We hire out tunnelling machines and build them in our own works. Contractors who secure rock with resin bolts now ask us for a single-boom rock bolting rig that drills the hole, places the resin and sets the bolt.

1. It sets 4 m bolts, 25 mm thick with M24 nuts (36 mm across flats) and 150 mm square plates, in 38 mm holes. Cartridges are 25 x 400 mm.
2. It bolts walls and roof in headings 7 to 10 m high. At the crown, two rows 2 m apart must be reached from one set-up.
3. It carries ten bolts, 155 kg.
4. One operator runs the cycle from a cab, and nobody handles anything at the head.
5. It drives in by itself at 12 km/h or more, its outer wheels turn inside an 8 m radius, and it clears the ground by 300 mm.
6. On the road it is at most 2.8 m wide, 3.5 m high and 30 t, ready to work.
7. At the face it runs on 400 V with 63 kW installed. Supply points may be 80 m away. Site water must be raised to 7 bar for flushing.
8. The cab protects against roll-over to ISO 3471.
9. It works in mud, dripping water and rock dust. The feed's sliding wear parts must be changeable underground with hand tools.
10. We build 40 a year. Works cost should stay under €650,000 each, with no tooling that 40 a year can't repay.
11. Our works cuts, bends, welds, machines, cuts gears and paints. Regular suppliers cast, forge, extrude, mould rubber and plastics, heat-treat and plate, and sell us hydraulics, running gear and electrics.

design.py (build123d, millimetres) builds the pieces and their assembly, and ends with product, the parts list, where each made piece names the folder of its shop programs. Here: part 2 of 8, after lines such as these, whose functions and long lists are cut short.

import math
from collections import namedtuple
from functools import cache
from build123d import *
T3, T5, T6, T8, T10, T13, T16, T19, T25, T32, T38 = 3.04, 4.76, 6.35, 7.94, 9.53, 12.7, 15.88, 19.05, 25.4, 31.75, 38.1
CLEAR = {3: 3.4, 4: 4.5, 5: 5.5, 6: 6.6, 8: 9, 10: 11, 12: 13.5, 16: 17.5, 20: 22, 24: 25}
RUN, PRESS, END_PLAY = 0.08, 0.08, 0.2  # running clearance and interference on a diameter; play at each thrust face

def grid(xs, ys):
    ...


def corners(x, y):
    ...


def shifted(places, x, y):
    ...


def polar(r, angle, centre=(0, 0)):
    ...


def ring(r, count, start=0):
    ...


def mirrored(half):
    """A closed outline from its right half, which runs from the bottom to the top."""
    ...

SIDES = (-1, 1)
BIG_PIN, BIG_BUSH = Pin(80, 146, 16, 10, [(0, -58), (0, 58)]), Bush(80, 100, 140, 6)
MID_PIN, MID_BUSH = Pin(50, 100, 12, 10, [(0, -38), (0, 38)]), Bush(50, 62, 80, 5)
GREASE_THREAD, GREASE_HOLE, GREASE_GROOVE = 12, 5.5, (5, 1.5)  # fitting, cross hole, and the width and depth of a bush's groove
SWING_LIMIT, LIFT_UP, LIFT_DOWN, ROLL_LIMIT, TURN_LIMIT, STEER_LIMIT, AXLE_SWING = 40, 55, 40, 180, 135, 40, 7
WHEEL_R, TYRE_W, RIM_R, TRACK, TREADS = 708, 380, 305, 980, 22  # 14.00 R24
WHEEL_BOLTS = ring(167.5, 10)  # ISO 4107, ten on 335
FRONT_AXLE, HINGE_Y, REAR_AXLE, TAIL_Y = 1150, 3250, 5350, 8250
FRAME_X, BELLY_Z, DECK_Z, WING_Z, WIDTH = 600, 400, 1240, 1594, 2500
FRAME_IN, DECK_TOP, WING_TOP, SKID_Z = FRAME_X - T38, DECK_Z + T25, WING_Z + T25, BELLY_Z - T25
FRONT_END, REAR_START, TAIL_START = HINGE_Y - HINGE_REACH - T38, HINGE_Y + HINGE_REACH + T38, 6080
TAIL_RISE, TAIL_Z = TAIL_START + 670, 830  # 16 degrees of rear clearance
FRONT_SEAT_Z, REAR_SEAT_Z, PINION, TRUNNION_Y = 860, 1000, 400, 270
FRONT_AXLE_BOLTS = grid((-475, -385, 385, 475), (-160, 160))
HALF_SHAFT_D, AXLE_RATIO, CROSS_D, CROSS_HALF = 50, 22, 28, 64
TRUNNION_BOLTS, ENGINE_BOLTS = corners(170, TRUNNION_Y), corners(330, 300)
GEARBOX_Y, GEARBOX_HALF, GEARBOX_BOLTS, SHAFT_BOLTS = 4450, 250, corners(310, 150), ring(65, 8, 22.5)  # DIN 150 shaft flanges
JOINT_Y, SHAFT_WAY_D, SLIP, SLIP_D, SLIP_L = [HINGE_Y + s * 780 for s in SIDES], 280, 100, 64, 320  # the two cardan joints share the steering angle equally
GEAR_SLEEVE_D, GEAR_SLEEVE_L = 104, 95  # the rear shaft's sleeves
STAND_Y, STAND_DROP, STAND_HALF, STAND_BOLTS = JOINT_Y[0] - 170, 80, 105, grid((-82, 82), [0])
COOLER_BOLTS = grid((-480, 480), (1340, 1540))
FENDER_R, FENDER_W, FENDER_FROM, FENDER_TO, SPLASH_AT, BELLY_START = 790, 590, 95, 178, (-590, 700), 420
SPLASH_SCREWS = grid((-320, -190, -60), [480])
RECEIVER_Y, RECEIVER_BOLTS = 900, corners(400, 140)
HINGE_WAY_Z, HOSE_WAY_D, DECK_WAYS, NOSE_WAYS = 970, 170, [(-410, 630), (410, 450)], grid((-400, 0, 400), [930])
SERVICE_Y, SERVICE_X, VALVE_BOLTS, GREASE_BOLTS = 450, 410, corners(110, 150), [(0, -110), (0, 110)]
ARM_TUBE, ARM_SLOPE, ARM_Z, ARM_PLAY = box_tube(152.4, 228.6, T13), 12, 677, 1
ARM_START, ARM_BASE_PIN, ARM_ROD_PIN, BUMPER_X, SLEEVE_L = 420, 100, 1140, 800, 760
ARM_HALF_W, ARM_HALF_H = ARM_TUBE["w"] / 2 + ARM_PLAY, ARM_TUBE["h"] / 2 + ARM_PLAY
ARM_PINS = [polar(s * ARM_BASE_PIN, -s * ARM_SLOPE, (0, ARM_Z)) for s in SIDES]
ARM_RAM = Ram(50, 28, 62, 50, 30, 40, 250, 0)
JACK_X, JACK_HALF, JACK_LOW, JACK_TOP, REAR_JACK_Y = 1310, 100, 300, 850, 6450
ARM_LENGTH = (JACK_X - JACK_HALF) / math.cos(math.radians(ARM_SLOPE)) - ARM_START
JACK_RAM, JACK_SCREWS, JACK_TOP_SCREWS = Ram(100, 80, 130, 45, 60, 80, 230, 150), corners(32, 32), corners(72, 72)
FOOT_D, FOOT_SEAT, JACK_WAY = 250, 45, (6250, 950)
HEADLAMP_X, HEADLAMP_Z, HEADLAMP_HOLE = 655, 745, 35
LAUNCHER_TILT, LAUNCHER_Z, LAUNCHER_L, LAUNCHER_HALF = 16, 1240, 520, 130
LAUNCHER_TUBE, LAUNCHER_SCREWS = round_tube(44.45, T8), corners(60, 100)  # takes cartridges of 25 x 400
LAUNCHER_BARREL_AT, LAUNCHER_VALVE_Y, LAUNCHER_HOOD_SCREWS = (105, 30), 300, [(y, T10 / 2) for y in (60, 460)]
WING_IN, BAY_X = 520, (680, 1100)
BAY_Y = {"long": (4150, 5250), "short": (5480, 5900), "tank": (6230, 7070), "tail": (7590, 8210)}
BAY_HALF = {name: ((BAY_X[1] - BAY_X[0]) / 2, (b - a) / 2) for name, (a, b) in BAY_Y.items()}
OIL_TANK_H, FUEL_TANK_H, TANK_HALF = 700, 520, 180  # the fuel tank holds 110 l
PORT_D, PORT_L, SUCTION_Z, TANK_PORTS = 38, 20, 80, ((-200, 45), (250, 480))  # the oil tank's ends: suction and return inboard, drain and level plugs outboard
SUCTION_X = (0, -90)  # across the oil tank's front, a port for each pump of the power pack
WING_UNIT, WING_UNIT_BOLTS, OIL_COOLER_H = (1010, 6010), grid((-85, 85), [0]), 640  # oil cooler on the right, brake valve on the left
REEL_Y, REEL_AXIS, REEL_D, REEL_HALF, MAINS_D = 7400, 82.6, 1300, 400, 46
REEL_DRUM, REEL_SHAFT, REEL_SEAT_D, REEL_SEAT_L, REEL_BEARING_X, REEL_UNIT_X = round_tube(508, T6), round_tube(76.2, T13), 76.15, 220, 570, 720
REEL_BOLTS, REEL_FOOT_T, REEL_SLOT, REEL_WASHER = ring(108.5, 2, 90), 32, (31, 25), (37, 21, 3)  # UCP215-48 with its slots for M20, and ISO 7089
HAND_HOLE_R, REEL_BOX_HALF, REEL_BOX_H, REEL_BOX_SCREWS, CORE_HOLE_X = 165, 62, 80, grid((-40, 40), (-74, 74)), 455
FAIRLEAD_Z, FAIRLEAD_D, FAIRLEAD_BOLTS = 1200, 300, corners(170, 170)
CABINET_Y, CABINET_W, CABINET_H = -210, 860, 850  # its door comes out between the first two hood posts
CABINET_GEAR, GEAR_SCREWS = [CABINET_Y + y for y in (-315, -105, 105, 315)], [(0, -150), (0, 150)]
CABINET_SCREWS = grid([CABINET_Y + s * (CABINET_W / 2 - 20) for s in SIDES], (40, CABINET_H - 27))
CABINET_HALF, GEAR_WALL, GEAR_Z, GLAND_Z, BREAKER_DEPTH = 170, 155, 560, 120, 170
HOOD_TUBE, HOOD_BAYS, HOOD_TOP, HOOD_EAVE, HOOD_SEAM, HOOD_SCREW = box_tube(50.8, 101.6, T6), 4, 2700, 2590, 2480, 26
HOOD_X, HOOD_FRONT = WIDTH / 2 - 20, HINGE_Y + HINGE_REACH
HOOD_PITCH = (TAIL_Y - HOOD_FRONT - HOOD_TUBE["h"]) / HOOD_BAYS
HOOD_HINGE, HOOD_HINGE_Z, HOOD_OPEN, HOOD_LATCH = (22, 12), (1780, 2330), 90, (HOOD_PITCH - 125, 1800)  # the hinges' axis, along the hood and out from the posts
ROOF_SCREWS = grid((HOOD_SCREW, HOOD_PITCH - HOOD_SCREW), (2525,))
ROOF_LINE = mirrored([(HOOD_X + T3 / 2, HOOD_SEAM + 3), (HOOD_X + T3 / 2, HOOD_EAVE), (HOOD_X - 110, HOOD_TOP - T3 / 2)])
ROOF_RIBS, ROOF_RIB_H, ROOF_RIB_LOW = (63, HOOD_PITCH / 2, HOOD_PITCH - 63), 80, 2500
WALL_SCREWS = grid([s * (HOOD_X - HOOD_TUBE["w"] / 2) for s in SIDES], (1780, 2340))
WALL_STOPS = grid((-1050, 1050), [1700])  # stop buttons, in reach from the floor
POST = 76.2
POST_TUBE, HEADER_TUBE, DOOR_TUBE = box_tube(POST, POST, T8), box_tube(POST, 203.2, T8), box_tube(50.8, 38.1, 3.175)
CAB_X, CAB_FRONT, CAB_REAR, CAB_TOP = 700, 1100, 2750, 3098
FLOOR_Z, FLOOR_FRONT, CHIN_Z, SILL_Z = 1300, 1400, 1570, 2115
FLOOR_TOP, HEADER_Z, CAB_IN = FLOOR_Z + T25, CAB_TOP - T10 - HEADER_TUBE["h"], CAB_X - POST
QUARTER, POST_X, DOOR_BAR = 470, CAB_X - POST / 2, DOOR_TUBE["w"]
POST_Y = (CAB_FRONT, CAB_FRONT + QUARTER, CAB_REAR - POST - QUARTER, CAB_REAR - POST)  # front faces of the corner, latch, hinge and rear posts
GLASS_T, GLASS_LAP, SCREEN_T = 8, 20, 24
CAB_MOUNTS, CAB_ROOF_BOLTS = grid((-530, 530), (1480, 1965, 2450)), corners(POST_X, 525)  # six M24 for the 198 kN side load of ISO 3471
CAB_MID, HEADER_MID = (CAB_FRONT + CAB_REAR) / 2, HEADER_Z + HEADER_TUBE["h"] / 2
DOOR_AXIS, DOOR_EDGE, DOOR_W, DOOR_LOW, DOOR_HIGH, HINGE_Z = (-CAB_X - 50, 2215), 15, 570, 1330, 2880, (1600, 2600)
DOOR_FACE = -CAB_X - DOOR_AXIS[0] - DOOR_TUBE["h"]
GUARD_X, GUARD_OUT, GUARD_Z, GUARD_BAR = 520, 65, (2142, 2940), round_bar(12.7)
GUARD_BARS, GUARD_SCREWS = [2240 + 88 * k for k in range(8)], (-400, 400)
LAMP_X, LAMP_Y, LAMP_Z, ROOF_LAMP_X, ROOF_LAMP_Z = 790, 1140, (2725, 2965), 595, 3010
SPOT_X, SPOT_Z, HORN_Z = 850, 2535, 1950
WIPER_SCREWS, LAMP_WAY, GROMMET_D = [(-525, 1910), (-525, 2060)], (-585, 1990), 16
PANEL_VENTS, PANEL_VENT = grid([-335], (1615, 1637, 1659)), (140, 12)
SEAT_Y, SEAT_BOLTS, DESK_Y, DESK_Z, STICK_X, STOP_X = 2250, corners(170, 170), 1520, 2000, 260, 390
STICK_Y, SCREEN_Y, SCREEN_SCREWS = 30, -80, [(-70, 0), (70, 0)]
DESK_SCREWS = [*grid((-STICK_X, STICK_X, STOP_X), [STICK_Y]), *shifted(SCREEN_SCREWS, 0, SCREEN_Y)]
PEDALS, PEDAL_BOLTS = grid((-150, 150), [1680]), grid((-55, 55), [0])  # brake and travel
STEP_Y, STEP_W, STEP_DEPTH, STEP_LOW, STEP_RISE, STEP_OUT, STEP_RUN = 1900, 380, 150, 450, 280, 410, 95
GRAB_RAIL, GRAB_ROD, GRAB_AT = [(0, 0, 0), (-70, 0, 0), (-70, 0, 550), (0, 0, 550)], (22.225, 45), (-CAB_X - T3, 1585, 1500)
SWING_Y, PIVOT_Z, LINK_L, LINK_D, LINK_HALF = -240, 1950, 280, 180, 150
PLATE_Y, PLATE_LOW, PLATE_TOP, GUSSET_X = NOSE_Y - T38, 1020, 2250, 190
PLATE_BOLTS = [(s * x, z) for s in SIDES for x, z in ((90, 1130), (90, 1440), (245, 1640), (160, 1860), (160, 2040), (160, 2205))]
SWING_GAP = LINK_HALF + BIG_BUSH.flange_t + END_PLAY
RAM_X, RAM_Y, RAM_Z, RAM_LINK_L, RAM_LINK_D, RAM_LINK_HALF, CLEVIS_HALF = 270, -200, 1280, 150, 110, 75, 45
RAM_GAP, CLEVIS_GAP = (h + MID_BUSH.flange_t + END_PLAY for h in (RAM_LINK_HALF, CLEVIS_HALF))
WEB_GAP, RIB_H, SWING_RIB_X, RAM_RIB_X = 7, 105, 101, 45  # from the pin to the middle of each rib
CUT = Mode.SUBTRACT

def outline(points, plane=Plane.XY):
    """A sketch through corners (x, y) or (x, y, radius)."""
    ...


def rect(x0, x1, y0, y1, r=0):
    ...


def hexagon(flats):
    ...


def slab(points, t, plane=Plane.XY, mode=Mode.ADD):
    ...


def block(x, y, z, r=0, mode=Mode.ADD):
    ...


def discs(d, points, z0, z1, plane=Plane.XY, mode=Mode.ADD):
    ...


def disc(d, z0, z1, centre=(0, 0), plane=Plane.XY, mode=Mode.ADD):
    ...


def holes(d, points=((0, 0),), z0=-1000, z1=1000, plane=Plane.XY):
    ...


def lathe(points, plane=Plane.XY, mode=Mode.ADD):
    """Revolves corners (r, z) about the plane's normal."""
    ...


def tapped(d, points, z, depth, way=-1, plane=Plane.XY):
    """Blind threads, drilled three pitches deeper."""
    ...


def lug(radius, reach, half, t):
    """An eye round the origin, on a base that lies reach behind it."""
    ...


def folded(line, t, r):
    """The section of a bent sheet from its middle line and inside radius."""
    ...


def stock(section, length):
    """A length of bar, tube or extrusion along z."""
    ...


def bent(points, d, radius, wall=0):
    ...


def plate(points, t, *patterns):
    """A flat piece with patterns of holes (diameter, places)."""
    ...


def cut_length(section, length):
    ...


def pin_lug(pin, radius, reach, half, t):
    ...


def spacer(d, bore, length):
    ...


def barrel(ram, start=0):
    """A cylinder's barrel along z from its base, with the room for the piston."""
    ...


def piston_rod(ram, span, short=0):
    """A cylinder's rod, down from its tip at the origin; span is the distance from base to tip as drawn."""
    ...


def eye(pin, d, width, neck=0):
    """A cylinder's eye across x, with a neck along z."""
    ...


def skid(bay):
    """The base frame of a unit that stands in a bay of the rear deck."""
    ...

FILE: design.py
@cache
def make_fender():
    with BuildPart() as piece:
        with BuildSketch():
            Circle(FENDER_R + T5)
            Circle(FENDER_R, mode=CUT)
            add(outline([(0, 0), polar(2000, FENDER_FROM), polar(2000, FENDER_TO)]), mode=Mode.INTERSECT)
        extrude(amount=FENDER_W)
    return piece.part


def make_splash_guard():
    with BuildPart() as piece:
        slab(folded([(-370, 0), (0, 0), (0, 350)], T5, 6), 505)
        block((-380, 10), (-10, 40), (0, 130), mode=CUT)  # clears the fender
        holes(6, SPLASH_SCREWS, plane=Plane.XZ)
    return piece.part


def make_air_receiver():
    with BuildPart() as piece:
        lathe([(0, -540), (115, -540, 50), (115, 540, 50), (0, 540), (0, 535), (110, 535, 45), (110, -535, 45), (0, -535)], Plane.YZ.shift_origin((0, 0, 135)))
        for x in (-400, 400):
            block((x - 30, x + 30), (-165, 165), (0, T10))
            block((x - 20, x + 20), (-25, 25), (0, 24))
            lathe([(112, x - 20), (118, x - 20), (118, x + 20), (112, x + 20)], Plane.YZ.shift_origin((0, 0, 135)))
        holes(CLEAR[16], RECEIVER_BOLTS, 0, T10)
    return piece.part


def make_boom_valve_bank():
    with BuildPart() as piece:
        block((-135, 135), (-175, 175), (0, T13), 15)
        for y in range(-120, 120, 40):
            block((-75, 75), (y + 1, y + 39), (T13, 150))
            block((-120, 120), (y + 5, y + 35), (90, 125))
        block((-70, 70), (-120, 120), (T13, 140))
        holes(CLEAR[16], VALVE_BOLTS)
    return piece.part


def make_grease_pump():
    with BuildPart() as piece:
        block((-80, 80), (-135, 135), (0, T13), 15)
        lathe([(0, T13), (75, T13), (75, 140), (65, 140), (65, 340, 15), (0, 340)])
        holes(CLEAR[16], GREASE_BOLTS)
    return piece.part


# ================================================================ Axles, wheels and driveline, mostly
def axle_casing():
    block((-610, 610), (-90, 90), (-90, 90))
    Sphere(185)
    for s in SIDES:
        lathe([(0, s * 610), (190, s * 610), (190, s * (TRACK - 285)), (75, s * (TRACK - 285)), (75, s * (TRACK - 100)), (95, s * (TRACK - 100)), (95, s * (TRACK - 70)), (0, s * (TRACK - 70))], Plane.YZ)


def axle_bores(way):
    """Room for the half shafts and for the pinion, whose gears are left undrawn."""
    holes(HALF_SHAFT_D + 0.2, plane=Plane.YZ)
    holes(80.2, [(0, 0)], *sorted((0, way * PINION)), Plane.XZ)


def make_front_axle():
    top = FRONT_SEAT_Z - WHEEL_R
    with BuildPart() as piece:
        axle_casing()
        lathe([(0, -100), (140, -100), (75, -330), (0, -330)], Plane.XZ)
        for s in SIDES:
            block(sorted((s * 350, s * 510)), (-200, 200), (top - 40, top))
            block(sorted((s * 350, s * 510)), (-90, 90), (0, top))
        holes(CLEAR[24], FRONT_AXLE_BOLTS)
        axle_bores(-1)
    return piece.part


def make_rear_axle():
    swing = math.radians(AXLE_SWING)
    buffer_top = (REAR_SEAT_Z - WHEEL_R - 500 * math.sin(swing)) / math.cos(swing)
    with BuildPart() as piece:
        axle_casing()
        for s in SIDES:
            lathe([(0, s * 100), (130, s * 100), (130, s * (TRUNNION_Y - 50.2)), (100, s * (TRUNNION_Y - 50.2)), (100, s * (TRUNNION_Y + 60)), (0, s * (TRUNNION_Y + 60))], Plane.XZ)
            block(sorted((s * 420, s * 500)), (-60, 60), (0, buffer_top))
        axle_bores(1)
    return piece.part


@cache
def make_axle_pinion():
    with BuildPart() as piece:
        lathe([(0, HALF_SHAFT_D / 2 + 0.5), (40, HALF_SHAFT_D / 2 + 0.5), (40, 375), (75, 375), (75, PINION), (0, PINION)])
        holes(12, SHAFT_BOLTS)
    return piece.part


@cache
def make_trunnion_block():
    top = REAR_SEAT_Z - WHEEL_R
    with BuildPart() as piece:
        slab([(-135, -135, 100), (135, -135, 100), (135, top - 40), (205, top - 40), (205, top), (-205, top), (-205, top - 40), (-135, top - 40)], 100, Plane.XZ.offset(-50))
        holes(200.1, plane=Plane.XZ)
        holes(CLEAR[24], [(x, 0) for x in (-170, 170)])
    return piece.part


@cache
def make_hub():
    with BuildPart() as piece:
        lathe([(75.05, -284.8), (165, -284.8), (165, -25), (200, -25), (200, 5), (140, 5), (140, 125, 20), (0, 125), (0, 1 - TRACK), (HALF_SHAFT_D / 2, 1 - TRACK), (HALF_SHAFT_D / 2, -69.8), (95.2, -69.8), (95.2, -100.2), (75.05, -100.2)])
        holes(20, WHEEL_BOLTS, -25, 5)
    return piece.part


@cache
def make_rim():
    with BuildPart() as piece:
        lathe([(140.2, 5), (RIM_R - 12, 5), (RIM_R - 12, -150), (RIM_R + 45, -150), (RIM_R + 45, -135), (RIM_R, -135), (RIM_R, 135), (RIM_R + 45, 135), (RIM_R + 45, 150), (RIM_R - 12, 150), (RIM_R - 12, 21), (140.2, 21)])
        holes(CLEAR[20], WHEEL_BOLTS)
    return piece.part


@cache
def make_tyre():
    half = TYRE_W / 2
    with BuildPart() as piece:
        lathe([(RIM_R, -135), (RIM_R + 50, -135), (490, -half, 200), (WHEEL_R, 8 - half, 45), (WHEEL_R, half - 8, 45), (490, half, 200), (RIM_R + 50, 135), (RIM_R, 135), (RIM_R, 100),
               (490, half - 30, 120), (WHEEL_R - 65, half - 35, 50), (WHEEL_R - 65, 35 - half, 50), (490, 30 - half, 120), (RIM_R, -100)])
        with BuildPart(mode=Mode.PRIVATE) as groove:
            slab(folded([(45, -20), (0, 70), (25, half + 10)], 22, 5), 80, Plane.YZ.offset(WHEEL_R - 32))
        with Locations(*[Rot(0, 0, 360 * (k + 0.25 * s) / TREADS) * Rot(90 + 90 * s, 0, 0) for k in range(TREADS) for s in SIDES]):
            add(groove.part, mode=CUT)
    return piece.part


def shaft_end(z, way):
    """The companion flange of a propeller shaft."""
    lathe([(0, z), (75, z), (75, z + way * 14), (32, z + way * 14), (32, z + way * 70), (0, z + way * 70)])
    holes(CLEAR[12], SHAFT_BOLTS, z - 14, z + 14)


def yoke():
    """From the middle of a cardan joint; its ears lie on x."""
    slab([(-22, -22, 21), (22, -22, 21), (22, 100), (-22, 100)], 2 * CROSS_HALF, Plane.YZ.offset(-CROSS_HALF))
    block((-44, 44), (-30, 30), (-30, 76), mode=CUT)
    holes(CROSS_D + RUN, plane=Plane.YZ)


def knuckle(z):
    # A cardan joint that only takes up misalignment is drawn rigid
    lathe(rect(0, 48, z - 25, z + 25))


def make_front_shaft():
    length = JOINT_Y[0] - FRONT_AXLE - PINION
    with BuildPart() as piece:
        yoke()
        shaft_end(length, -1)
        disc(90, 100, length - 120)
        knuckle(length - 95)
    return piece.part


def make_midship_bearing():
    with BuildPart() as piece:
        disc(130, -25, 25, (0, STAND_DROP), Plane.XZ)
        block((-STAND_HALF, STAND_HALF), (-25, 25), (0, 25))
        holes(90 + RUN, [(0, STAND_DROP)], plane=Plane.XZ)
        holes(CLEAR[16], STAND_BOLTS)
    return piece.part


def make_bearing_stand():
    top = WHEEL_R - STAND_DROP
    with BuildPart() as piece:
        slab(mirrored([(180, BELLY_Z), (STAND_HALF + 5, top)]), T38)
        tapped(16, shifted(STAND_BOLTS, 0, T38 / 2), -top, 34, way=1, plane=Plane.XZ)
    return piece.part


def make_centre_shaft():
    length = JOINT_Y[1] - JOINT_Y[0] - 100 - SLIP - 10
    with BuildPart() as piece:  # its spline is drawn plain
        yoke()
        disc(90, 100, length)
        holes(SLIP_D + RUN, z0=120, z1=length)
    return piece.part


def make_slip_yoke():
    with BuildPart() as piece:
        yoke()
        disc(SLIP_D, 100, 100 + SLIP_L)
    return piece.part


def make_output_yoke():
    with BuildPart() as piece:
        yoke()
        shaft_end(GEARBOX_Y - GEARBOX_HALF - JOINT_Y[1], -1)
    return piece.part


@cache
def make_cardan_cross():
    with BuildPart() as piece:
        disc(56, -16, 16)
        for plane in (Plane.YZ, Plane.XZ):
            disc(CROSS_D, -CROSS_HALF, CROSS_HALF, plane=plane)
            disc(CROSS_D + 4, -43.9, 43.9, plane=plane)
    return piece.part


def make_rear_shaft():
    """The rear axle rocks about this shaft's own axis."""
    length = REAR_AXLE - PINION - GEARBOX_Y - GEARBOX_HALF
    with BuildPart() as piece:  # its meshes are drawn rigid
        for z, inward in ((0, 1), (length, -1)):
            shaft_end(z, inward)
            lathe(rect(0, GEAR_SLEEVE_D / 2, *sorted((z + inward * 14, z + inward * GEAR_SLEEVE_L))))
        disc(SLIP_D, GEAR_SLEEVE_L, length - GEAR_SLEEVE_L)
    return piece.part


def make_transmission():
    axis = WHEEL_R - BELLY_Z
    with BuildPart() as piece:
        block((-350, 350), (-190, 190), (0, 30), 30)
        slab([(-190, 30), (190, 30), (260, 600), (260, 1100, 120), (-260, 1100, 120), (-260, 600)], 360, Plane.XZ.offset(-180))
        disc(460, -430, -180, (0, 900), Plane.XZ)
        disc(130, -224, 224, (0, axis), Plane.XZ)
        holes(80.2, [(0, axis)], plane=Plane.XZ)
        holes(CLEAR[20], GEARBOX_BOLTS, 0, 30)
    return piece.part


def make_transmission_output():
    with BuildPart() as piece:
        disc(80, -GEARBOX_HALF, GEARBOX_HALF)
        for s in SIDES:
            disc(150, *sorted((s * 225, s * GEARBOX_HALF)))
        holes(12, SHAFT_BOLTS)
    return piece.part


def make_engine():
    crank, bell = BELLY_Z + 900 - REAR_SEAT_Z - T38, REAR_AXLE - GEARBOX_Y - 430
    with BuildPart() as piece:
        slab(mirrored([(150, 20), (210, 200), (210, 450), (150, 560), (150, 800), (110, 800), (110, 900, 30)]), 760, Plane.XZ.offset(-400))
        disc(460, 360, bell, (0, crank), Plane.XZ)
        for y in (-300, 300):
            block((-370, 370), (y - 45, y + 45), (0, 30))
            block((-200, 200), (y - 45, y + 45), (0, 15), mode=CUT)
        disc(150, -280, 280, (-215, 700), Plane.XZ)
        disc(220, -200, 60, (235, 680), Plane.XZ)
        disc(420, -470, -400, (0, 600), Plane.XZ)
        holes(CLEAR[20], ENGINE_BOLTS, 0, 30)
    return piece.part


def make_cooler():
    with BuildPart() as piece:
        slab(rect(-510, 510, 1300, 1580, 15), T10)
        block((-440, 440), (1300, 2300), (0, 140), 25)
        for z in range(1400, 2250, 100):
            block((-400, 400), (z - 30, z + 30), (120, 140), mode=CUT)
        holes(CLEAR[16], COOLER_BOLTS)
    return piece.part


# ================================================================ Bumper, jacks and cartridge launcher
@cache
def make_bumper_plate():
    ridge = ARM_Z + 150
    return plate(mirrored([(BUMPER_X, SKID_Z - 8, 15), (BUMPER_X, ridge - BUMPER_X * math.tan(math.radians(ARM_SLOPE)), 15), (0, ridge, 150)]), T25, (CLEAR[24], ARM_PINS))


@cache
def make_sleeve_strip():
    return plate(rect(-ARM_HALF_W, ARM_HALF_W, 0, SLEEVE_L), T19)


@cache
def make_jack_arm():
    with BuildPart() as piece:
        stock(ARM_TUBE, ARM_LENGTH + 50)
        split(bisect_by=Plane((0, 0, ARM_LENGTH), z_dir=(0, *polar(1, 90 - ARM_SLOPE))), keep=Keep.BOTTOM)
        holes(CLEAR[24], [(0, ARM_ROD_PIN - ARM_START)], plane=Plane.YZ)
    return piece.part


@cache
def make_arm_barrel():
    with BuildPart() as piece:
        barrel(ARM_RAM, 25)
        eye(CLEAR[24], 55, 2 * ARM_HALF_W, 30)
    return piece.part


@cache
def make_arm_rod():
    with BuildPart() as piece:
        piston_rod(ARM_RAM, ARM_ROD_PIN - ARM_BASE_PIN, 18)
        eye(CLEAR[24], 55, ARM_TUBE["w"] - 2 * T13 - 0.4)
    return piece.part


@cache
def make_jack_post():
    mid = JACK_HALF - T10 / 2
    with BuildPart() as piece:
        slab(folded([(-mid, -80), (-mid, 75), (mid, 75), (mid, -80)], T10, 16), JACK_TOP - JACK_LOW)
    return piece.part


@cache
def make_jack_cap():
    return plate(rect(-JACK_HALF, JACK_HALF, -JACK_HALF, JACK_HALF, 12), T25, (CLEAR[16], JACK_SCREWS), (12, JACK_TOP_SCREWS))


@cache
def make_jack_collar():
    return plate(rect(-JACK_HALF, JACK_HALF, -JACK_HALF, JACK_HALF, 12), T19, (JACK_RAM.outer + 0.6, [(0, 0)]))


@cache
def make_jack_barrel():
    with BuildPart() as piece:
        barrel(JACK_RAM)
        holes(16, JACK_SCREWS, 0, 34)
    return piece.part


@cache
def make_jack_rod():
    with BuildPart() as piece:
        piston_rod(JACK_RAM, JACK_TOP - FOOT_SEAT)
        holes(20, z0=-45, z1=0)
    return piece.part


@cache
def make_jack_foot():
    socket = JACK_RAM.rod / 2 + 0.1
    with BuildPart() as piece:
        lathe([(16.5, 0), (FOOT_D / 2 - 3, 0), (FOOT_D / 2, 3), (FOOT_D / 2, 22), (55, 40), (55, FOOT_SEAT + 8), (socket + 1, FOOT_SEAT + 8), (socket, FOOT_SEAT + 7), (socket, FOOT_SEAT), (11, FOOT_SEAT), (11, 22), (16.5, 22)])
    return piece.part


@cache
def make_headlamp_hood():
    with BuildPart() as piece:
        slab(folded([(T6 / 2, -190), (T6 / 2, 60), (-170, 60)], T6, 10), 170, Plane.YZ.offset(-85))
        holes(CLEAR[8], [(s * HEADLAMP_HOLE, 0) for s in SIDES], plane=Plane.XZ)
    return piece.part


@cache
def make_headlamp():
    with BuildPart() as piece:
        lathe([(0, 0), (22, 0), (22, 60), (42, 100), (42, 135), (36, 142), (0, 146)])
        holes(8, z0=0, z1=20)
    return piece.part


def make_jack_hood():
    with BuildPart() as piece:
        slab(folded([(JACK_HALF, T5 / 2), (-JACK_HALF - T5, T5 / 2), (-JACK_HALF - T5, 175), (20, 175)], T5, 6), 350, Plane.YZ.offset(-125))
        slab(rect(-54, 54, -54, 54, 16), T5, mode=CUT)
        holes(CLEAR[12], JACK_TOP_SCREWS, 0, T5)
    return piece.part


def make_launcher_base():
    with BuildPart() as piece:
        slab(rect(-LAUNCHER_HALF, LAUNCHER_HALF, -110, 260, 10), T10)
        slab(rect(-54, 54, -54, 54, 16), T10, mode=CUT)
        holes(CLEAR[12], JACK_TOP_SCREWS)
    return piece.part


@cache
def make_launcher_cheek():
    low, bed = JACK_TOP + T25 + T10, lambda s: polar(s, LAUNCHER_TILT, (-110, LAUNCHER_Z))
    return plate([(-100, low), (250, low), (250, 1100), bed(480), bed(20)], T8, (120, [(70, 1090)]))


def make_launcher_bed():
    with BuildPart() as piece:
        slab(rect(-LAUNCHER_HALF, LAUNCHER_HALF, 0, LAUNCHER_L, 10), T10)
        holes(10, shifted(LAUNCHER_SCREWS, 0, LAUNCHER_VALVE_Y))
        for s in SIDES:
            tapped(4, LAUNCHER_HOOD_SCREWS, s * LAUNCHER_HALF, 12, -s, Plane.YZ)
    return piece.part


def make_launcher_barrel():
    with BuildPart() as piece:
        stock(LAUNCHER_TUBE, LAUNCHER_L)
        holes(12, [(0, LAUNCHER_L - 70)], 0, 30, Plane.YZ)  # air inlet
    return piece.part


def make_breech_valve():
    bore = LAUNCHER_TUBE["d"] / 2
    with BuildPart() as piece:
        lathe([(bore + 0.05, -25), (32, -25), (32, 70), (14, 70), (14, 0), (bore + 0.05, 0)])
        block((-10, 10), (28, 48), (25, 45))
        block((-10, 10), (48, 54), (25, 130))
    return piece.part


def make_launcher_hood():
    mid = LAUNCHER_HALF + T3 / 2
    with BuildPart() as piece:
        slab(folded([(-mid, -10), (-mid, 130), (mid, 130), (mid, -10)], T3, 12), LAUNCHER_L - 40, Plane.XZ.offset(20 - LAUNCHER_L))
        slab(rect(-45, 45, LAUNCHER_VALVE_Y - 105, LAUNCHER_VALVE_Y + 105, 20), 150, mode=CUT)
        holes(CLEAR[4], LAUNCHER_HOOD_SCREWS, plane=Plane.YZ)
        slab(rect(-70, 70, 90, 125, 12), 150, mode=CUT)
    return piece.part


def make_launcher_front():
    return plate(rect(-LAUNCHER_HALF, LAUNCHER_HALF, 62, 128, 13), T3)


def make_launcher_valves():
    with BuildPart() as piece:
        block((-80, 80), (-120, 120), (0, T10), 8)
        block((-45, 45), (-110, 110), (0, 110), 8)
        discs(50, [(0, -70), (0, 0), (0, 70)], 110, 170)
        holes(CLEAR[10], LAUNCHER_SCREWS)
    return piece.part


# ================================================================ Rear frame, power pack and hood
@cache
def make_rear_side_plate():
    front, rear = REAR_START - REAR_AXLE, TAIL_START - REAR_AXLE
    return plate([(front, BELLY_Z), (-420, BELLY_Z), (-300, REAR_SEAT_Z, 60), (300, REAR_SEAT_Z, 60), (420, BELLY_Z), (rear, BELLY_Z), (rear, WING_Z), (front, WING_Z)], T38)


@cache
def make_tail_side_plate():
    length = TAIL_Y - T38 - TAIL_START
    return plate([(0, BELLY_Z), (TAIL_RISE - TAIL_START, BELLY_Z), (length, TAIL_Z), (length, WING_Z), (0, WING_Z)], T38, (70, [(JACK_WAY[0] - TAIL_START, JACK_WAY[1])]))


def make_tail_guard():
    return plate(rect(-FRAME_X, FRAME_X, 0, 1500), T25, (160, [(0, 200)]))  # under the cable reel, with a drain


def make_rear_bulkhead():
    return plate(rect(-FRAME_X, FRAME_X, SKID_Z, WING_Z), T38, (SHAFT_WAY_D, [(0, WHEEL_R)]), (HOSE_WAY_D, [(0, HINGE_WAY_Z)]))


def make_cross_plate():
    return plate(rect(-FRAME_IN, FRAME_IN, BELLY_Z, WING_Z), T38, (16, COOLER_BOLTS), (300, [(0, 900)]))


def make_tail_plate():
    return plate(rect(-FRAME_X, FRAME_X, TAIL_Z, WING_Z), T38, (FAIRLEAD_D, [(0, FAIRLEAD_Z)]), (16, shifted(FAIRLEAD_BOLTS, 0, FAIRLEAD_Z)))  # the mains cable leaves here


def make_rear_belly():
    return plate(rect(-FRAME_X, FRAME_X, REAR_START - GEARBOX_Y, GEARBOX_HALF), T25, (20, GEARBOX_BOLTS))


def make_rear_axle_seat():
    return plate(rect(-FRAME_IN, FRAME_IN, -400, 400), T38, (24, TRUNNION_BOLTS), (20, ENGINE_BOLTS))


@cache
def make_front_wing():
    return plate(rect(WING_IN, WIDTH / 2, HOOD_FRONT, TAIL_START), T25, (16, grid(BAY_X, BAY_Y["long"] + BAY_Y["short"]) + shifted(WING_UNIT_BOLTS, *WING_UNIT)))


@cache
def make_rear_wing():
    reel = [(x, REEL_Y + y) for x in (REEL_BEARING_X, REEL_UNIT_X) for _, y in REEL_BOLTS]
    return plate(rect(WING_IN, WIDTH / 2, TAIL_START, TAIL_Y), T25, (16, grid(BAY_X, BAY_Y["tank"] + BAY_Y["tail"])), (20, reel))


@cache
def make_outrigger():
    return plate([(0, 0), (0, -380), (60, -380), (600, -60), (600, 0)], T19)


@cache
def make_hood_post():
    with BuildPart() as piece:
        stock(HOOD_TUBE, HOOD_EAVE - 20 - WING_TOP)
        holes(6, grid((-HOOD_SCREW, HOOD_SCREW), [ROOF_SCREWS[0][1] - WING_TOP]), 0, 30, Plane.YZ)
        holes(6, sorted({(0, z - WING_TOP) for _, z in WALL_SCREWS}), plane=Plane.XZ)
    return piece.part


@cache
def make_hood_door():
    with BuildPart() as piece:
        slab(rect(HOOD_HINGE[0] + 10, HOOD_PITCH - 4, WING_TOP + 6, HOOD_SEAM - 3, 15), T3)
        with BuildSketch():
            with Locations((HOOD_PITCH / 2, 2180)):
                with GridLocations(340, 48, 2, 7):
                    SlotOverall(280, 20)
            with Locations(HOOD_LATCH):
                RectangleRounded(121, 61, 6)
        extrude(amount=T3, mode=CUT)
    return piece.part


@cache
def make_hood_hinge():
    """Its axis is z; x runs along the door, y away from the post. The leaf's heel meets it at a right angle."""
    with BuildPart() as piece:
        for s in SIDES:
            block((-16, 8), (-HOOD_HINGE[1], 8), sorted((s * 25.2, s * 50)))
        block((0, 8), (-HOOD_HINGE[1], -9.1), (-30, 30))
        disc(9, -30, 30)
    return piece.part

@cache
def make_hood_leaf():
    with BuildPart() as piece:
        disc(16, -25, 25)
        block((0, 70), (T3 - HOOD_HINGE[1], -3), (-25, 25))
        slab([(0, 0), (-11, 0), (-9, 6), (0, 6)], 50, Plane.XY.offset(-25))
        holes(9.05)
    return piece.part


@cache
def make_hood_latch():
    with BuildPart() as piece:  # its sprung bolt, which snaps behind the post, is left undrawn
        block((-70, 70), (-40, 40), (0, 2), 10)
        block((-60, 60), (-30, 30), (-65, 0), 6)
        block((-52, 10), (-24, 24), (-18, 2), 5, CUT)
    return piece.part


@cache
def make_hood_roof():
    with BuildPart() as piece:
        slab(folded(ROOF_LINE, T3, 6), HOOD_PITCH - 8, Plane.XZ.offset(4 - HOOD_PITCH))
        holes(CLEAR[6], ROOF_SCREWS, -WIDTH, WIDTH, Plane.YZ)
    return piece.part


@cache
def make_roof_rib():
    """Three are welded under each roof."""
    eave, ridge = (corner[:2] for corner in folded(ROOF_LINE, T3, 6)[1:3])
    return plate(mirrored([(HOOD_X - 150, HOOD_TOP - T3 - ROOF_RIB_H, 80), (HOOD_X - 40, ROOF_RIB_LOW), (HOOD_X, ROOF_RIB_LOW), (*eave, 25), (*ridge, 25)]), T6)


def make_hood_wall():
    return plate(mirrored([(HOOD_X + T3, WING_TOP + 6, 10), (HOOD_X + T3, HOOD_EAVE), (HOOD_X - 110, HOOD_TOP)]), T3, (CLEAR[6], WALL_SCREWS), (CLEAR[8], WALL_STOPS), (13, shifted(WALL_STOPS, 0, 22)))


def tank_floor(bay):
    x, y = BAY_HALF[bay]
    return plate(rect(-x - 35, x + 35, -y - 35, y + 35, 20), T13, (CLEAR[16], corners(x, y)))


def tank_shell(bay, height, ports=(0,)):
    half = BAY_HALF[bay][1]
    with BuildPart() as piece:
        slab(folded([(-half, 0), (-half, height), (half, height), (half, 0)], T5, 12), 2 * TANK_HALF, Plane.YZ.offset(-TANK_HALF))
        holes(60, z0=0, z1=height + T5)
        holes(PORT_D, grid(ports, [SUCTION_Z]), 0, half + T5, Plane.XZ)  # suction ports
    return piece.part


def tank_end(bay, height, *patterns):
    half, top = BAY_HALF[bay][1] - T5 / 2, height - T5 / 2
    return plate([(-half, 0), (half, 0), (half, top, 12), (-half, top, 12)], T5, *patterns)


def make_oil_tank_floor():
    return tank_floor("tank")


def make_oil_tank_shell():
    return tank_shell("tank", OIL_TANK_H, SUCTION_X)


@cache
def make_oil_tank_end():
    return tank_end("tank", OIL_TANK_H, (PORT_D, TANK_PORTS))


def make_fuel_tank_floor():
    return tank_floor("tail")


def make_fuel_tank_shell():
    return tank_shell("tail", FUEL_TANK_H)


@cache
def make_fuel_tank_end():
    return tank_end("tail", FUEL_TANK_H)


@cache
def make_filler():
    with BuildPart() as piece:
        lathe([(30, 0), (38, 0), (38, 35), (50, 35), (50, 65, 8), (0, 65), (0, 40), (30, 40)])
    return piece.part


@cache
def make_tank_port():
    return spacer(PORT_D + 18, PORT_D - 6, PORT_L)


@cache
def make_drain_plug():
    with BuildPart() as piece:
        disc(PORT_D + 18, 0, PORT_L)
        slab(hexagon(30), 14, Plane.XY.offset(PORT_L))
    return piece.part


def wing_base():
    block((-108, 108), (-60, 60), (0, T13), 12)
    holes(CLEAR[16], WING_UNIT_BOLTS)


def make_oil_cooler():
    """The flushing water passes through it on its way to the booster."""
    top = OIL_COOLER_H
    with BuildPart() as piece:
        wing_base()
        lathe([(0, T13), (55, T13), (55, top - 60), (60, top - 60), (60, top, 8), (0, top)])
        discs(50, [(0, 280), (0, top - 110)], -75, 0, Plane.YZ)
        discs(44, grid((-26, 26), [0]), top, top + 20)
    return piece.part


def make_brake_valve():
    with BuildPart() as piece:
        wing_base()
        block((-58, 58), (-55, 55), (T13, 110), 6)
        block((-72, 72), (-30, 30), (110, 150), 6)
        for s in SIDES:
            lathe([(0, 150), (16, 150), (16, 165), (52, 165, 30), (52, 310, 45), (0, 310)], Plane.XY.shift_origin((s * 54, 0, 0)))
    return piece.part


def make_power_pack():
    axis = Plane.XZ.shift_origin((0, 0, 280))
    with BuildPart() as piece:
        skid("long")
        block((-170, 170), (-480, 0), (T13, 130))
        lathe([(0, 620), (200, 620, 50), (200, 470), (225, 470), (225, -30), (250, -30), (250, -55), (130, -200), (130, -220), (0, -220)], axis)
        block((-110, 110), (-380, -130), (480, 620), 15)
        block((-105, 105), (220, 430), (175, 385), 20)
        block((-70, 70), (430, 600), (210, 350), 20)
    return piece.part


def make_water_booster():
    with BuildPart() as piece:
        skid("short")
        lathe([(0, T13), (130, T13), (130, 90), (75, 110), (75, 380), (110, 400), (110, 680, 25), (0, 680)])
        disc(70, -170, 170, (0, 55), Plane.XZ)
    return piece.part


def make_transformer():
    with BuildPart() as piece:
        skid("short")
        block((-170, 170), (-70, 70), (T13, 400))
        discs(105, [(-115, 0), (0, 0), (115, 0)], 70, 340)
        block((-160, 160), (-110, 110), (90, 320), 40)
    return piece.part


def make_compressor():
    with BuildPart() as piece:
        skid("tank")
        block((-175, 175), (-380, 80), (T13, 480), 30)
        lathe([(0, T13), (140, T13), (140, 700, 90), (0, 700)], Plane.XY.shift_origin((0, 240, 0)))
        disc(200, 60, 340, (0, 560), Plane.XZ)
    return piece.part


def make_battery_pack():
    with BuildPart() as piece:
        skid("tail")
        for s in SIDES:
            block(sorted((s * 3, s * 178)), (-172, 172), (T13, 250), 8)
            discs(18, [(s * 90, -130), (s * 90, 130)], 250, 270)
    return piece.part


def make_cabinet():
    front, rear = (CABINET_Y + s * CABINET_W / 2 for s in SIDES)
    with BuildPart() as piece:
        skid("long")
        block((-CABINET_HALF, CABINET_HALF), (front, rear), (0, CABINET_H))
        block((-CABINET_HALF, GEAR_WALL), (front + 3, rear - 3), (T13 + 3, CABINET_H - 3), mode=CUT)
        for y, z in CABINET_SCREWS:
            block((-CABINET_HALF, 20 - CABINET_HALF), (y - 18, y + 18), (z - 25, z + 25))
        holes(8, CABINET_SCREWS, -CABINET_HALF, 20 - CABINET_HALF, Plane.YZ)
        holes(6, [p for y in CABINET_GEAR for p in shifted(GEAR_SCREWS, y, GEAR_Z)], GEAR_WALL, CABINET_HALF, Plane.YZ)
        holes(100, [(y, GLAND_Z) for y in CABINET_GEAR], GEAR_WALL, CABINET_HALF, Plane.YZ)
    return piece.part


def make_cabinet_door():
    """With the main breaker's handle, which isolates the rig while the door stays shut."""
    breaker = (CABINET_GEAR[3], GEAR_Z)
    with BuildPart() as piece:
        slab(rect(CABINET_Y - CABINET_W / 2, CABINET_Y + CABINET_W / 2, T13 + 5, CABINET_H, 8), 3)
        holes(CLEAR[8], CABINET_SCREWS)
        disc(80, -14, 0, breaker)
        slab(shifted(rect(-10, 10, -35, 70), *breaker), 26, Plane.XY.offset(-40))
        disc(12, 3, CABINET_HALF + 3 + GEAR_WALL - BREAKER_DEPTH, breaker)
    return piece.part


def switchgear(width, depth):
    with BuildPart() as piece:
        block((-width / 2, width / 2), (-165, 165), (0, 5))
        block((-width / 2, width / 2), (-130, 130), (5, depth), 6)
        holes(CLEAR[6], GEAR_SCREWS)
    return piece.part


def make_main_contactor():
    return switchgear(160, BREAKER_DEPTH)


def make_soft_starter():
    return switchgear(200, 220)


def make_battery_charger():
    return switchgear(140, 120)


def make_rig_controller():
    return switchgear(190, 90)


@cache
def make_reel_flange():
    with BuildPart() as piece:
        disc(REEL_D, 0, T8)
        holes(REEL_SHAFT["d"] + 0.3)
        holes(110, ring(HAND_HOLE_R, 4))
        holes(8, shifted(REEL_BOX_SCREWS, HAND_HOLE_R, 0))
        holes(170, ring(450, 8))
    return piece.part


def make_reel_drum():
    with BuildPart() as piece:
        stock(REEL_DRUM, 2 * REEL_HALF)
        holes(50, [(0, 170)], 0, REEL_DRUM["d"], Plane.YZ)  # the cable's end goes in here
    return piece.part


def make_reel_box():
    """Covers a hand hole of the flange: it clamps the cable's end, and joins it to the four cores that run through the shaft."""
    h = REEL_BOX_HALF
    with BuildPart() as piece:
        block((-h, h), (-h - 24, h + 24), (0, 6), 10)
        block((-h, h), (-h, h), (0, REEL_BOX_H), 10)
        block((5 - h, h - 5), (5 - h, h - 5), (0, REEL_BOX_H - 5), 6, CUT)
        holes(CLEAR[8], REEL_BOX_SCREWS)
    return piece.part


def make_fairlead():
    with BuildPart() as piece:  # its rollers are drawn fixed
        block((-200, 200), (-200, 200), (0, T13), 25)
        holes(FAIRLEAD_D)
        holes(CLEAR[16], FAIRLEAD_BOLTS)
        for s in SIDES:
            disc(70, -140, 140, (s * 85, 50), Plane.XZ)
            disc(70, -140, 140, (s * 85, 122), Plane.YZ)
            block((-125, 125), sorted((s * 140, s * 152)), (0, 90))
            block(sorted((s * 140, s * 152)), (-125, 125), (0, 160))
    return piece.part


def make_reel_shaft():
    length = 2 * (REEL_UNIT_X + 20)
    with BuildPart() as piece:
        stock(REEL_SHAFT, length)
        for z in (0, length - REEL_SEAT_L):
            lathe(rect(REEL_SEAT_D / 2, REEL_SEAT_D, z, z + REEL_SEAT_L), mode=CUT)
        holes(40, [(0, length / 2 - CORE_HOLE_X)], 0, REEL_SHAFT["d"], Plane.YZ)  # the cores go in here, and on to the collector
    return piece.part


def make_mains_cable():
    return spacer(960, REEL_DRUM["d"], 2 * REEL_HALF - 20)


def reel_housing(d, z0, z1):
    """A footed casing round the reel's shaft, with a groove for its turning ring."""
    with BuildPart() as piece:
        block((-35, 35), (-137.5, 137.5), (0, REEL_FOOT_T))
        disc(d, z0, z1, (0, REEL_AXIS), Plane.YZ)
        holes(110.1, [(0, REEL_AXIS)], -20.1, 20.1, Plane.YZ)
        holes(90.2, [(0, REEL_AXIS)], z0, 30 if z1 > 35 else z1, Plane.YZ)
        with BuildSketch():
            with Locations(REEL_BOLTS):
                SlotOverall(*REEL_SLOT, rotation=90)
        extrude(amount=REEL_FOOT_T, mode=CUT)
    return piece.part


@cache
def make_reel_washer():
    return spacer(*REEL_WASHER)


@cache
def make_reel_bearing():
    return reel_housing(150, -35, 35)


def make_reel_drive():
    return reel_housing(156, -35, 260)


def make_collector():
    return reel_housing(156, -35, 340)


@cache
def make_reel_ring():
    with BuildPart() as piece:
        lathe([(REEL_SEAT_D / 2 - 0.02, -45), (45, -45), (45, -20), (55, -20), (55, 20), (REEL_SEAT_D / 2 - 0.02, 20)])
    return piece.part


# ================================================================ Cabin
def make_cabin_floor():
    pedals = [p for at in PEDALS for p in shifted(PEDAL_BOLTS, *at)]
    return plate(rect(-CAB_X, CAB_X, FLOOR_FRONT, CAB_REAR), T25, (CLEAR[24], CAB_MOUNTS), (12, shifted(SEAT_BOLTS, 0, SEAT_Y) + pedals), (50, [(0, DESK_Y)]))


@cache
def make_cabin_mount():
    return spacer(110, CLEAR[24], FLOOR_Z - DECK_TOP)


@cache
def make_cabin_post():
    return cut_length(POST_TUBE, HEADER_Z - FLOOR_TOP)


@cache
def make_corner_post():
    return cut_length(POST_TUBE, HEADER_Z - CHIN_Z)


def make_front_header():
    with BuildPart() as piece:
        stock(HEADER_TUBE, 2 * CAB_X)
        holes(8, [(GUARD_Z[1] - HEADER_MID, CAB_X + x) for x in GUARD_SCREWS], -POST, 0, Plane.YZ)
        holes(8, [(ROOF_LAMP_Z - HEADER_MID, CAB_X + s * ROOF_LAMP_X) for s in SIDES], -POST, 0, Plane.YZ)
    return piece.part


def make_rear_header():
    return cut_length(HEADER_TUBE, 2 * CAB_X)


@cache
def make_side_header():
    half = CAB_MID - CAB_FRONT - POST
    with BuildPart() as piece:
        stock(HEADER_TUBE, 2 * half)
        holes(8, sorted({(0, half + y) for _, y in CAB_ROOF_BOLTS}), -HEADER_TUBE["h"], 0, Plane.XZ)
    return piece.part


def make_front_sill():
    with BuildPart() as piece:
        stock(POST_TUBE, 2 * CAB_IN)
        holes(8, [(GUARD_Z[0] - SILL_Z - POST / 2, CAB_IN + x) for x in GUARD_SCREWS], -POST, 0, Plane.YZ)
    return piece.part


def make_rear_sill():
    return cut_length(POST_TUBE, 2 * CAB_IN)


def bay_width(k):
    return POST_Y[k + 1] - POST_Y[k] - POST


@cache
def make_side_sill():
    return cut_length(POST_TUBE, bay_width(0))


def make_middle_sill():
    return cut_length(POST_TUBE, bay_width(1))


def make_cabin_roof():
    return plate(rect(-CAB_X, CAB_X, CAB_FRONT - CAB_MID, CAB_REAR - CAB_MID, 10), T10, (CLEAR[8], CAB_ROOF_BOLTS))


def make_front_panel():
    with BuildPart() as piece:
        slab(folded([(CAB_FRONT - T3 / 2, SILL_Z), (CAB_FRONT - T3 / 2, CHIN_Z - 10), (FLOOR_FRONT - 1, FLOOR_Z + 6)], T3, 6), 2 * CAB_X, Plane.YZ.offset(-CAB_X))
        holes(CLEAR[8], WIPER_SCREWS, -CAB_FRONT, 0, Plane.XZ)
        holes(GROMMET_D, [LAMP_WAY], -CAB_FRONT, 0, Plane.XZ)
        with BuildSketch(Plane.XZ.offset(-CAB_FRONT)):
            with Locations(*PANEL_VENTS):
                SlotOverall(*PANEL_VENT)
        extrude(amount=T3, mode=CUT)
    return piece.part


def make_grommet():
    r = GROMMET_D / 2
    with BuildPart() as piece:
        lathe([(3.5, -3), (r, -3), (r + 1.5, 0), (r, 0), (r, T3), (r + 3, T3), (r + 3, T3 + 2), (3.5, T3 + 2)])
    return piece.part


@cache
def make_front_quarter():
    rear = POST_Y[1] + POST / 2
    return plate([(CAB_FRONT, SILL_Z), (CAB_FRONT, CHIN_Z - 10), (FLOOR_FRONT, FLOOR_Z + 4), (rear, FLOOR_Z + 4), (rear, SILL_Z)], T3)


@cache
def make_rear_quarter():
    return plate(rect(POST_Y[2] + POST / 2, CAB_REAR, FLOOR_Z + 4, SILL_Z), T3)


def make_middle_panel():
    return plate(rect(POST_Y[1] + POST / 2 + 4, POST_Y[2] + POST / 2 - 4, FLOOR_Z + 4, SILL_Z), T3)


def make_rear_panel():
    return plate(rect(-CAB_X, CAB_X, FLOOR_Z + 4, SILL_Z), T3)


def pane(width, low=SILL_Z + POST, high=HEADER_Z, t=GLASS_T):
    """Glass that laps an opening of that width all round."""
    return plate(rect(-width / 2 - GLASS_LAP, width / 2 + GLASS_LAP, low - GLASS_LAP, high + GLASS_LAP, 15), t)


def make_windscreen():
    return pane(2 * CAB_IN, t=SCREEN_T)


def make_rear_window():
    return pane(2 * CAB_IN)


@cache
def make_side_window():
    return pane(bay_width(0))


def make_middle_window():
    return pane(bay_width(1))


@cache
def make_door_stile():
    return cut_length(DOOR_TUBE, DOOR_HIGH - DOOR_LOW)


@cache
def make_door_rail():
    return cut_length(DOOR_TUBE, DOOR_W - 2 * DOOR_BAR)


def make_upper_door_glass():
    return pane(DOOR_W - 2 * DOOR_BAR - 10, SILL_Z + DOOR_BAR, DOOR_HIGH - DOOR_BAR)


def make_lower_door_glass():
    return pane(DOOR_W - 2 * DOOR_BAR - 10, DOOR_LOW + DOOR_BAR, SILL_Z)


@cache
def make_fixed_hinge():
    """Drawn in the open door's frame; its arm stops the door at a right angle."""
    with BuildPart() as piece:
        for z0, z1 in ((-60, -25.2), (25.2, 60)):
            block((-DOOR_FACE - DOOR_TUBE["h"], 42), (-20, DOOR_FACE), (z0, z1))
        block((-DOOR_FACE - DOOR_TUBE["h"], -30), (-20, DOOR_FACE), (-60, 60))
        disc(14, -30, 30)
    return piece.part


@cache
def make_moving_hinge():
    with BuildPart() as piece:
        disc(23, -25, 25)
        block((0, 40), (0, DOOR_FACE), (-25, 25))
        holes(14.05)
    return piece.part


def make_door_latch():
    with BuildPart() as piece:  # its sprung bolt is left undrawn
        block((-11, 11), (-60, 60), (0, 32), 4)
        block((-45, 0), (-8, 8), (24, 32))
    return piece.part


def make_door_striker():
    return plate(rect(-15, 15, -40, 40, 4), 5, (18, [(0, 0)]))


def make_door_handle():
    with BuildPart() as piece:
        block((-15, 15), (-70, 70), (0, 6), 6)
        block((-11, 11), (-62, -40), (0, 40))
        block((-11, 11), (-62, 62), (30, 44), 5)
    return piece.part


@cache
def make_guard_rail():
    return plate(rect(-GUARD_X - 25, GUARD_X + 25, -23, 23, 8), T8, (CLEAR[8], [(x, 0) for x in GUARD_SCREWS]))


@cache
def make_guard_rib():
    (low, high), out = GUARD_Z, GUARD_OUT + 18
    return plate([(T8, low - 20), (out, low - 20, 30), (out, high + 20, 30), (T8, high + 20), (T8, high - 20), (42, high - 20, 10), (42, low + 20, 10), (T8, low + 20)], T10,
                 (GUARD_BAR["d"] + 0.4, [(GUARD_OUT, z) for z in GUARD_BARS]))


@cache
def make_guard_bar():
    return cut_length(GUARD_BAR, 2 * CAB_IN + 60)


@cache
def make_lamp_bracket():
    return plate([(CAB_X, 2610), (LAMP_X + 70, 2610, 35), (LAMP_X + 70, CAB_TOP - T10, 35), (CAB_X, CAB_TOP - T10)], T6, (CLEAR[8], [(LAMP_X, z) for z in LAMP_Z]))


@cache
def make_work_lamp():
    with BuildPart() as piece:
        slab(rect(-38, 38, -82, 82, 20), 60)
        chamfer(piece.edges().group_by(Axis.Z)[-1], 6)
        holes(8, z0=0, z1=20)
    return piece.part


def round_lamp():
    lathe([(0, 0), (25, 0), (38, 20), (38, 48), (32, 54), (0, 58)])


@cache
def make_roof_lamp():
    with BuildPart() as piece:
        round_lamp()
        disc(8, -12, 0)
    return piece.part


def make_spot_lamp():
    with BuildPart() as piece:
        round_lamp()
        holes(8, z0=0, z1=20)
    return piece.part


@cache
def make_spot_bracket():
    with BuildPart() as piece:
        lug(30, SPOT_X - CAB_X, 35, T6)
        holes(CLEAR[8])
    return piece.part


def make_horn():
    with BuildPart() as piece:
        block((-62, 62), (-55, 55), (0, 70), 8)
        holes(8, z0=0, z1=20)
    return piece.part


def make_wiper():
    (x, low), (_, high) = WIPER_SCREWS
    with BuildPart() as piece:
        block((x - 35, x + 35), (low - 30, high + 45), (0, 50), 10)
        slab(folded([(x, high + 30), (x + 45, high + 90), (x + 45, 2800)], 12, 10), 8, Plane.XY.offset(26))
        holes(8, WIPER_SCREWS, 0, 20)
    return piece.part


def make_seat():
    with BuildPart() as piece:
        block((-200, 200), (-200, 200), (0, T10), 20)
        block((-130, 130), (-140, 140), (T10, 350), 20)
        slab([(-270, 350, 30), (300, 350, 30), (380, 1150, 30), (280, 1160, 30), (190, 470, 40), (-270, 480, 40)], 500, Plane.YZ.offset(-250))
        for s in SIDES:
            block(sorted((s * 240, s * 320)), (-150, 280), (660, 710), 20)
        holes(CLEAR[12], SEAT_BOLTS, 0, T10)
    return piece.part


def make_desk_post():
    return cut_length(POST_TUBE, DESK_Z - FLOOR_TOP)


def make_desk():
    return plate(rect(-450, 450, -130, 130, 30), T6, (CLEAR[8], DESK_SCREWS), (40, [(0, 0)]))


def make_screen():
    with BuildPart() as piece:
        block((-95, 95), (-25, 25), (0, 60), 10)
        slab([(-20, 50), (25, 50), (-45, 330), (-90, 330)], 380, Plane.YZ.offset(-190))
        holes(8, SCREEN_SCREWS, 0, 20)
    return piece.part


@cache
def make_joystick():
    with BuildPart() as piece:
        lathe([(0, 0), (45, 0), (45, 25), (14, 70), (14, 95), (24, 120), (22, 190, 15), (0, 190)])
        holes(8, z0=0, z1=20)
    return piece.part


@cache
def make_stop_button():
    with BuildPart() as piece:
        block((-34, 34), (-34, 34), (0, 55), 6)
        lathe([(0, 55), (11, 55), (11, 70), (20, 70), (20, 84, 6), (0, 84)])
        holes(8, z0=0, z1=20)
    return piece.part


@cache
def make_pedal():
    with BuildPart() as piece:  # its tread is drawn fixed
        block((-72, 72), (-70, 110), (0, T10), 10)
        slab([(100, T10), (100, 25), (-90, 150), (-98, 138), (-20, 75), (-50, T10)], 70, Plane.YZ.offset(-35))
        holes(CLEAR[12], PEDAL_BOLTS)
    return piece.part


@cache
def make_stringer():
    """x runs outward from the frame's side."""
    nose, top = STEP_OUT + STEP_DEPTH + 10, STEP_LOW + 3 * STEP_RISE
    return plate([(0, 700), (STEP_OUT, STEP_LOW - 40, 20), (nose, STEP_LOW - 40, 20), (nose, STEP_LOW + 20), (nose - 3 * STEP_RUN, top + 5, 10), (115, top + 5), (115, DECK_Z), (0, DECK_Z)], T10, (260, [(200, 870)]))


@cache
def make_tread():
    with BuildPart() as piece:
        slab(folded([(T5 / 2, -35), (T5 / 2, -T5 / 2), (STEP_DEPTH - T5 / 2, -T5 / 2), (STEP_DEPTH - T5 / 2, -35)], T5, 6), STEP_W)
        holes(30, grid((45, 105), range(40, STEP_W, 50)), plane=Plane.XZ)  # for grip, and to shed mud
    return piece.part


def make_grab_rail():
    with BuildPart() as piece:
        bent(GRAB_RAIL, *GRAB_ROD)
    return piece.part


# ================================================================ Boom
def make_boom_plate():
    return plate(mirrored([(420, PLATE_LOW, 30), (420, 1450), (225, PLATE_TOP, 40)]), T38, (CLEAR[24], PLATE_BOLTS))


@cache
def make_swing_lug():
    return pin_lug(BIG_PIN, 130, PLATE_Y - SWING_Y, 210, T38)


@cache
def make_ram_lug():
    return pin_lug(MID_PIN, 75, PLATE_Y - RAM_Y, 125, T32)


def make_swing_web():
    """Joins the two lugs behind the link, so that they carry the boom's weight as one beam."""
    return plate(rect(0, PLATE_Y - SWING_Y - LINK_D / 2 - WEB_GAP, -SWING_GAP, SWING_GAP), T38)


@cache
def make_ram_web():
    return plate(rect(0, PLATE_Y - RAM_Y - RAM_LINK_D / 2 - WEB_GAP, -RAM_GAP, RAM_GAP), T38)


@cache
def make_lug_rib():
    """Stands on a lug, and runs as far as the pin or past it."""
    length = PLATE_Y - SWING_Y
    return plate([(0, 0), (length, 0), (length, 25), (length / 3, RIB_H), (0, RIB_H)], T38)


def link_body(d, length, high, wide):
    """Two crossed barrels and their web, drafted from the level parting."""
    r, web = d / 2, 0.36 * d
    with BuildPart() as body:
        lathe([(0, -high), (r - 0.03 * high, -high), (r, 0), (r - 0.03 * high, high), (0, high)])
        disc(d, -wide, wide, (length, 0), Plane.XZ)
        slab([(-0.3 * d, 0), (-0.27 * d, -web, 8), (0.27 * d, -web, 8), (0.3 * d, 0), (0.27 * d, web, 8), (-0.27 * d, web, 8)], length, Plane.YZ)
        fillet(body.edges(Select.NEW), 6)
    return body.part


def grease_seats(d, length):
    """Where a link's two grease fittings stand: beside its upright barrel, and on top of its level one."""
    return Plane.XZ.offset(d / 2), Plane((length, 0, d / 2))


def universal_link(d, length, high, wide, bush, seat):
    with BuildPart() as piece:
        add(link_body(d, length, high, wide))
        for half, plane in ((high, Plane.XY), (wide, Plane.XZ.shift_origin((length, 0, 0)))):
            r = bush.outer / 2
            lathe([(0, -half), (r + 1, -half), (r, 1 - half), (r, half - 1), (r + 1, half), (0, half)], plane, CUT)
            if half > 2 * seat:
                holes(bush.outer + 6, z0=seat - half, z1=half - seat, plane=plane)  # cored grease room between the seats
        for seat_plane in grease_seats(d, length):
            holes(GREASE_THREAD, z0=-d / 2, z1=1, plane=seat_plane)
    return piece.part
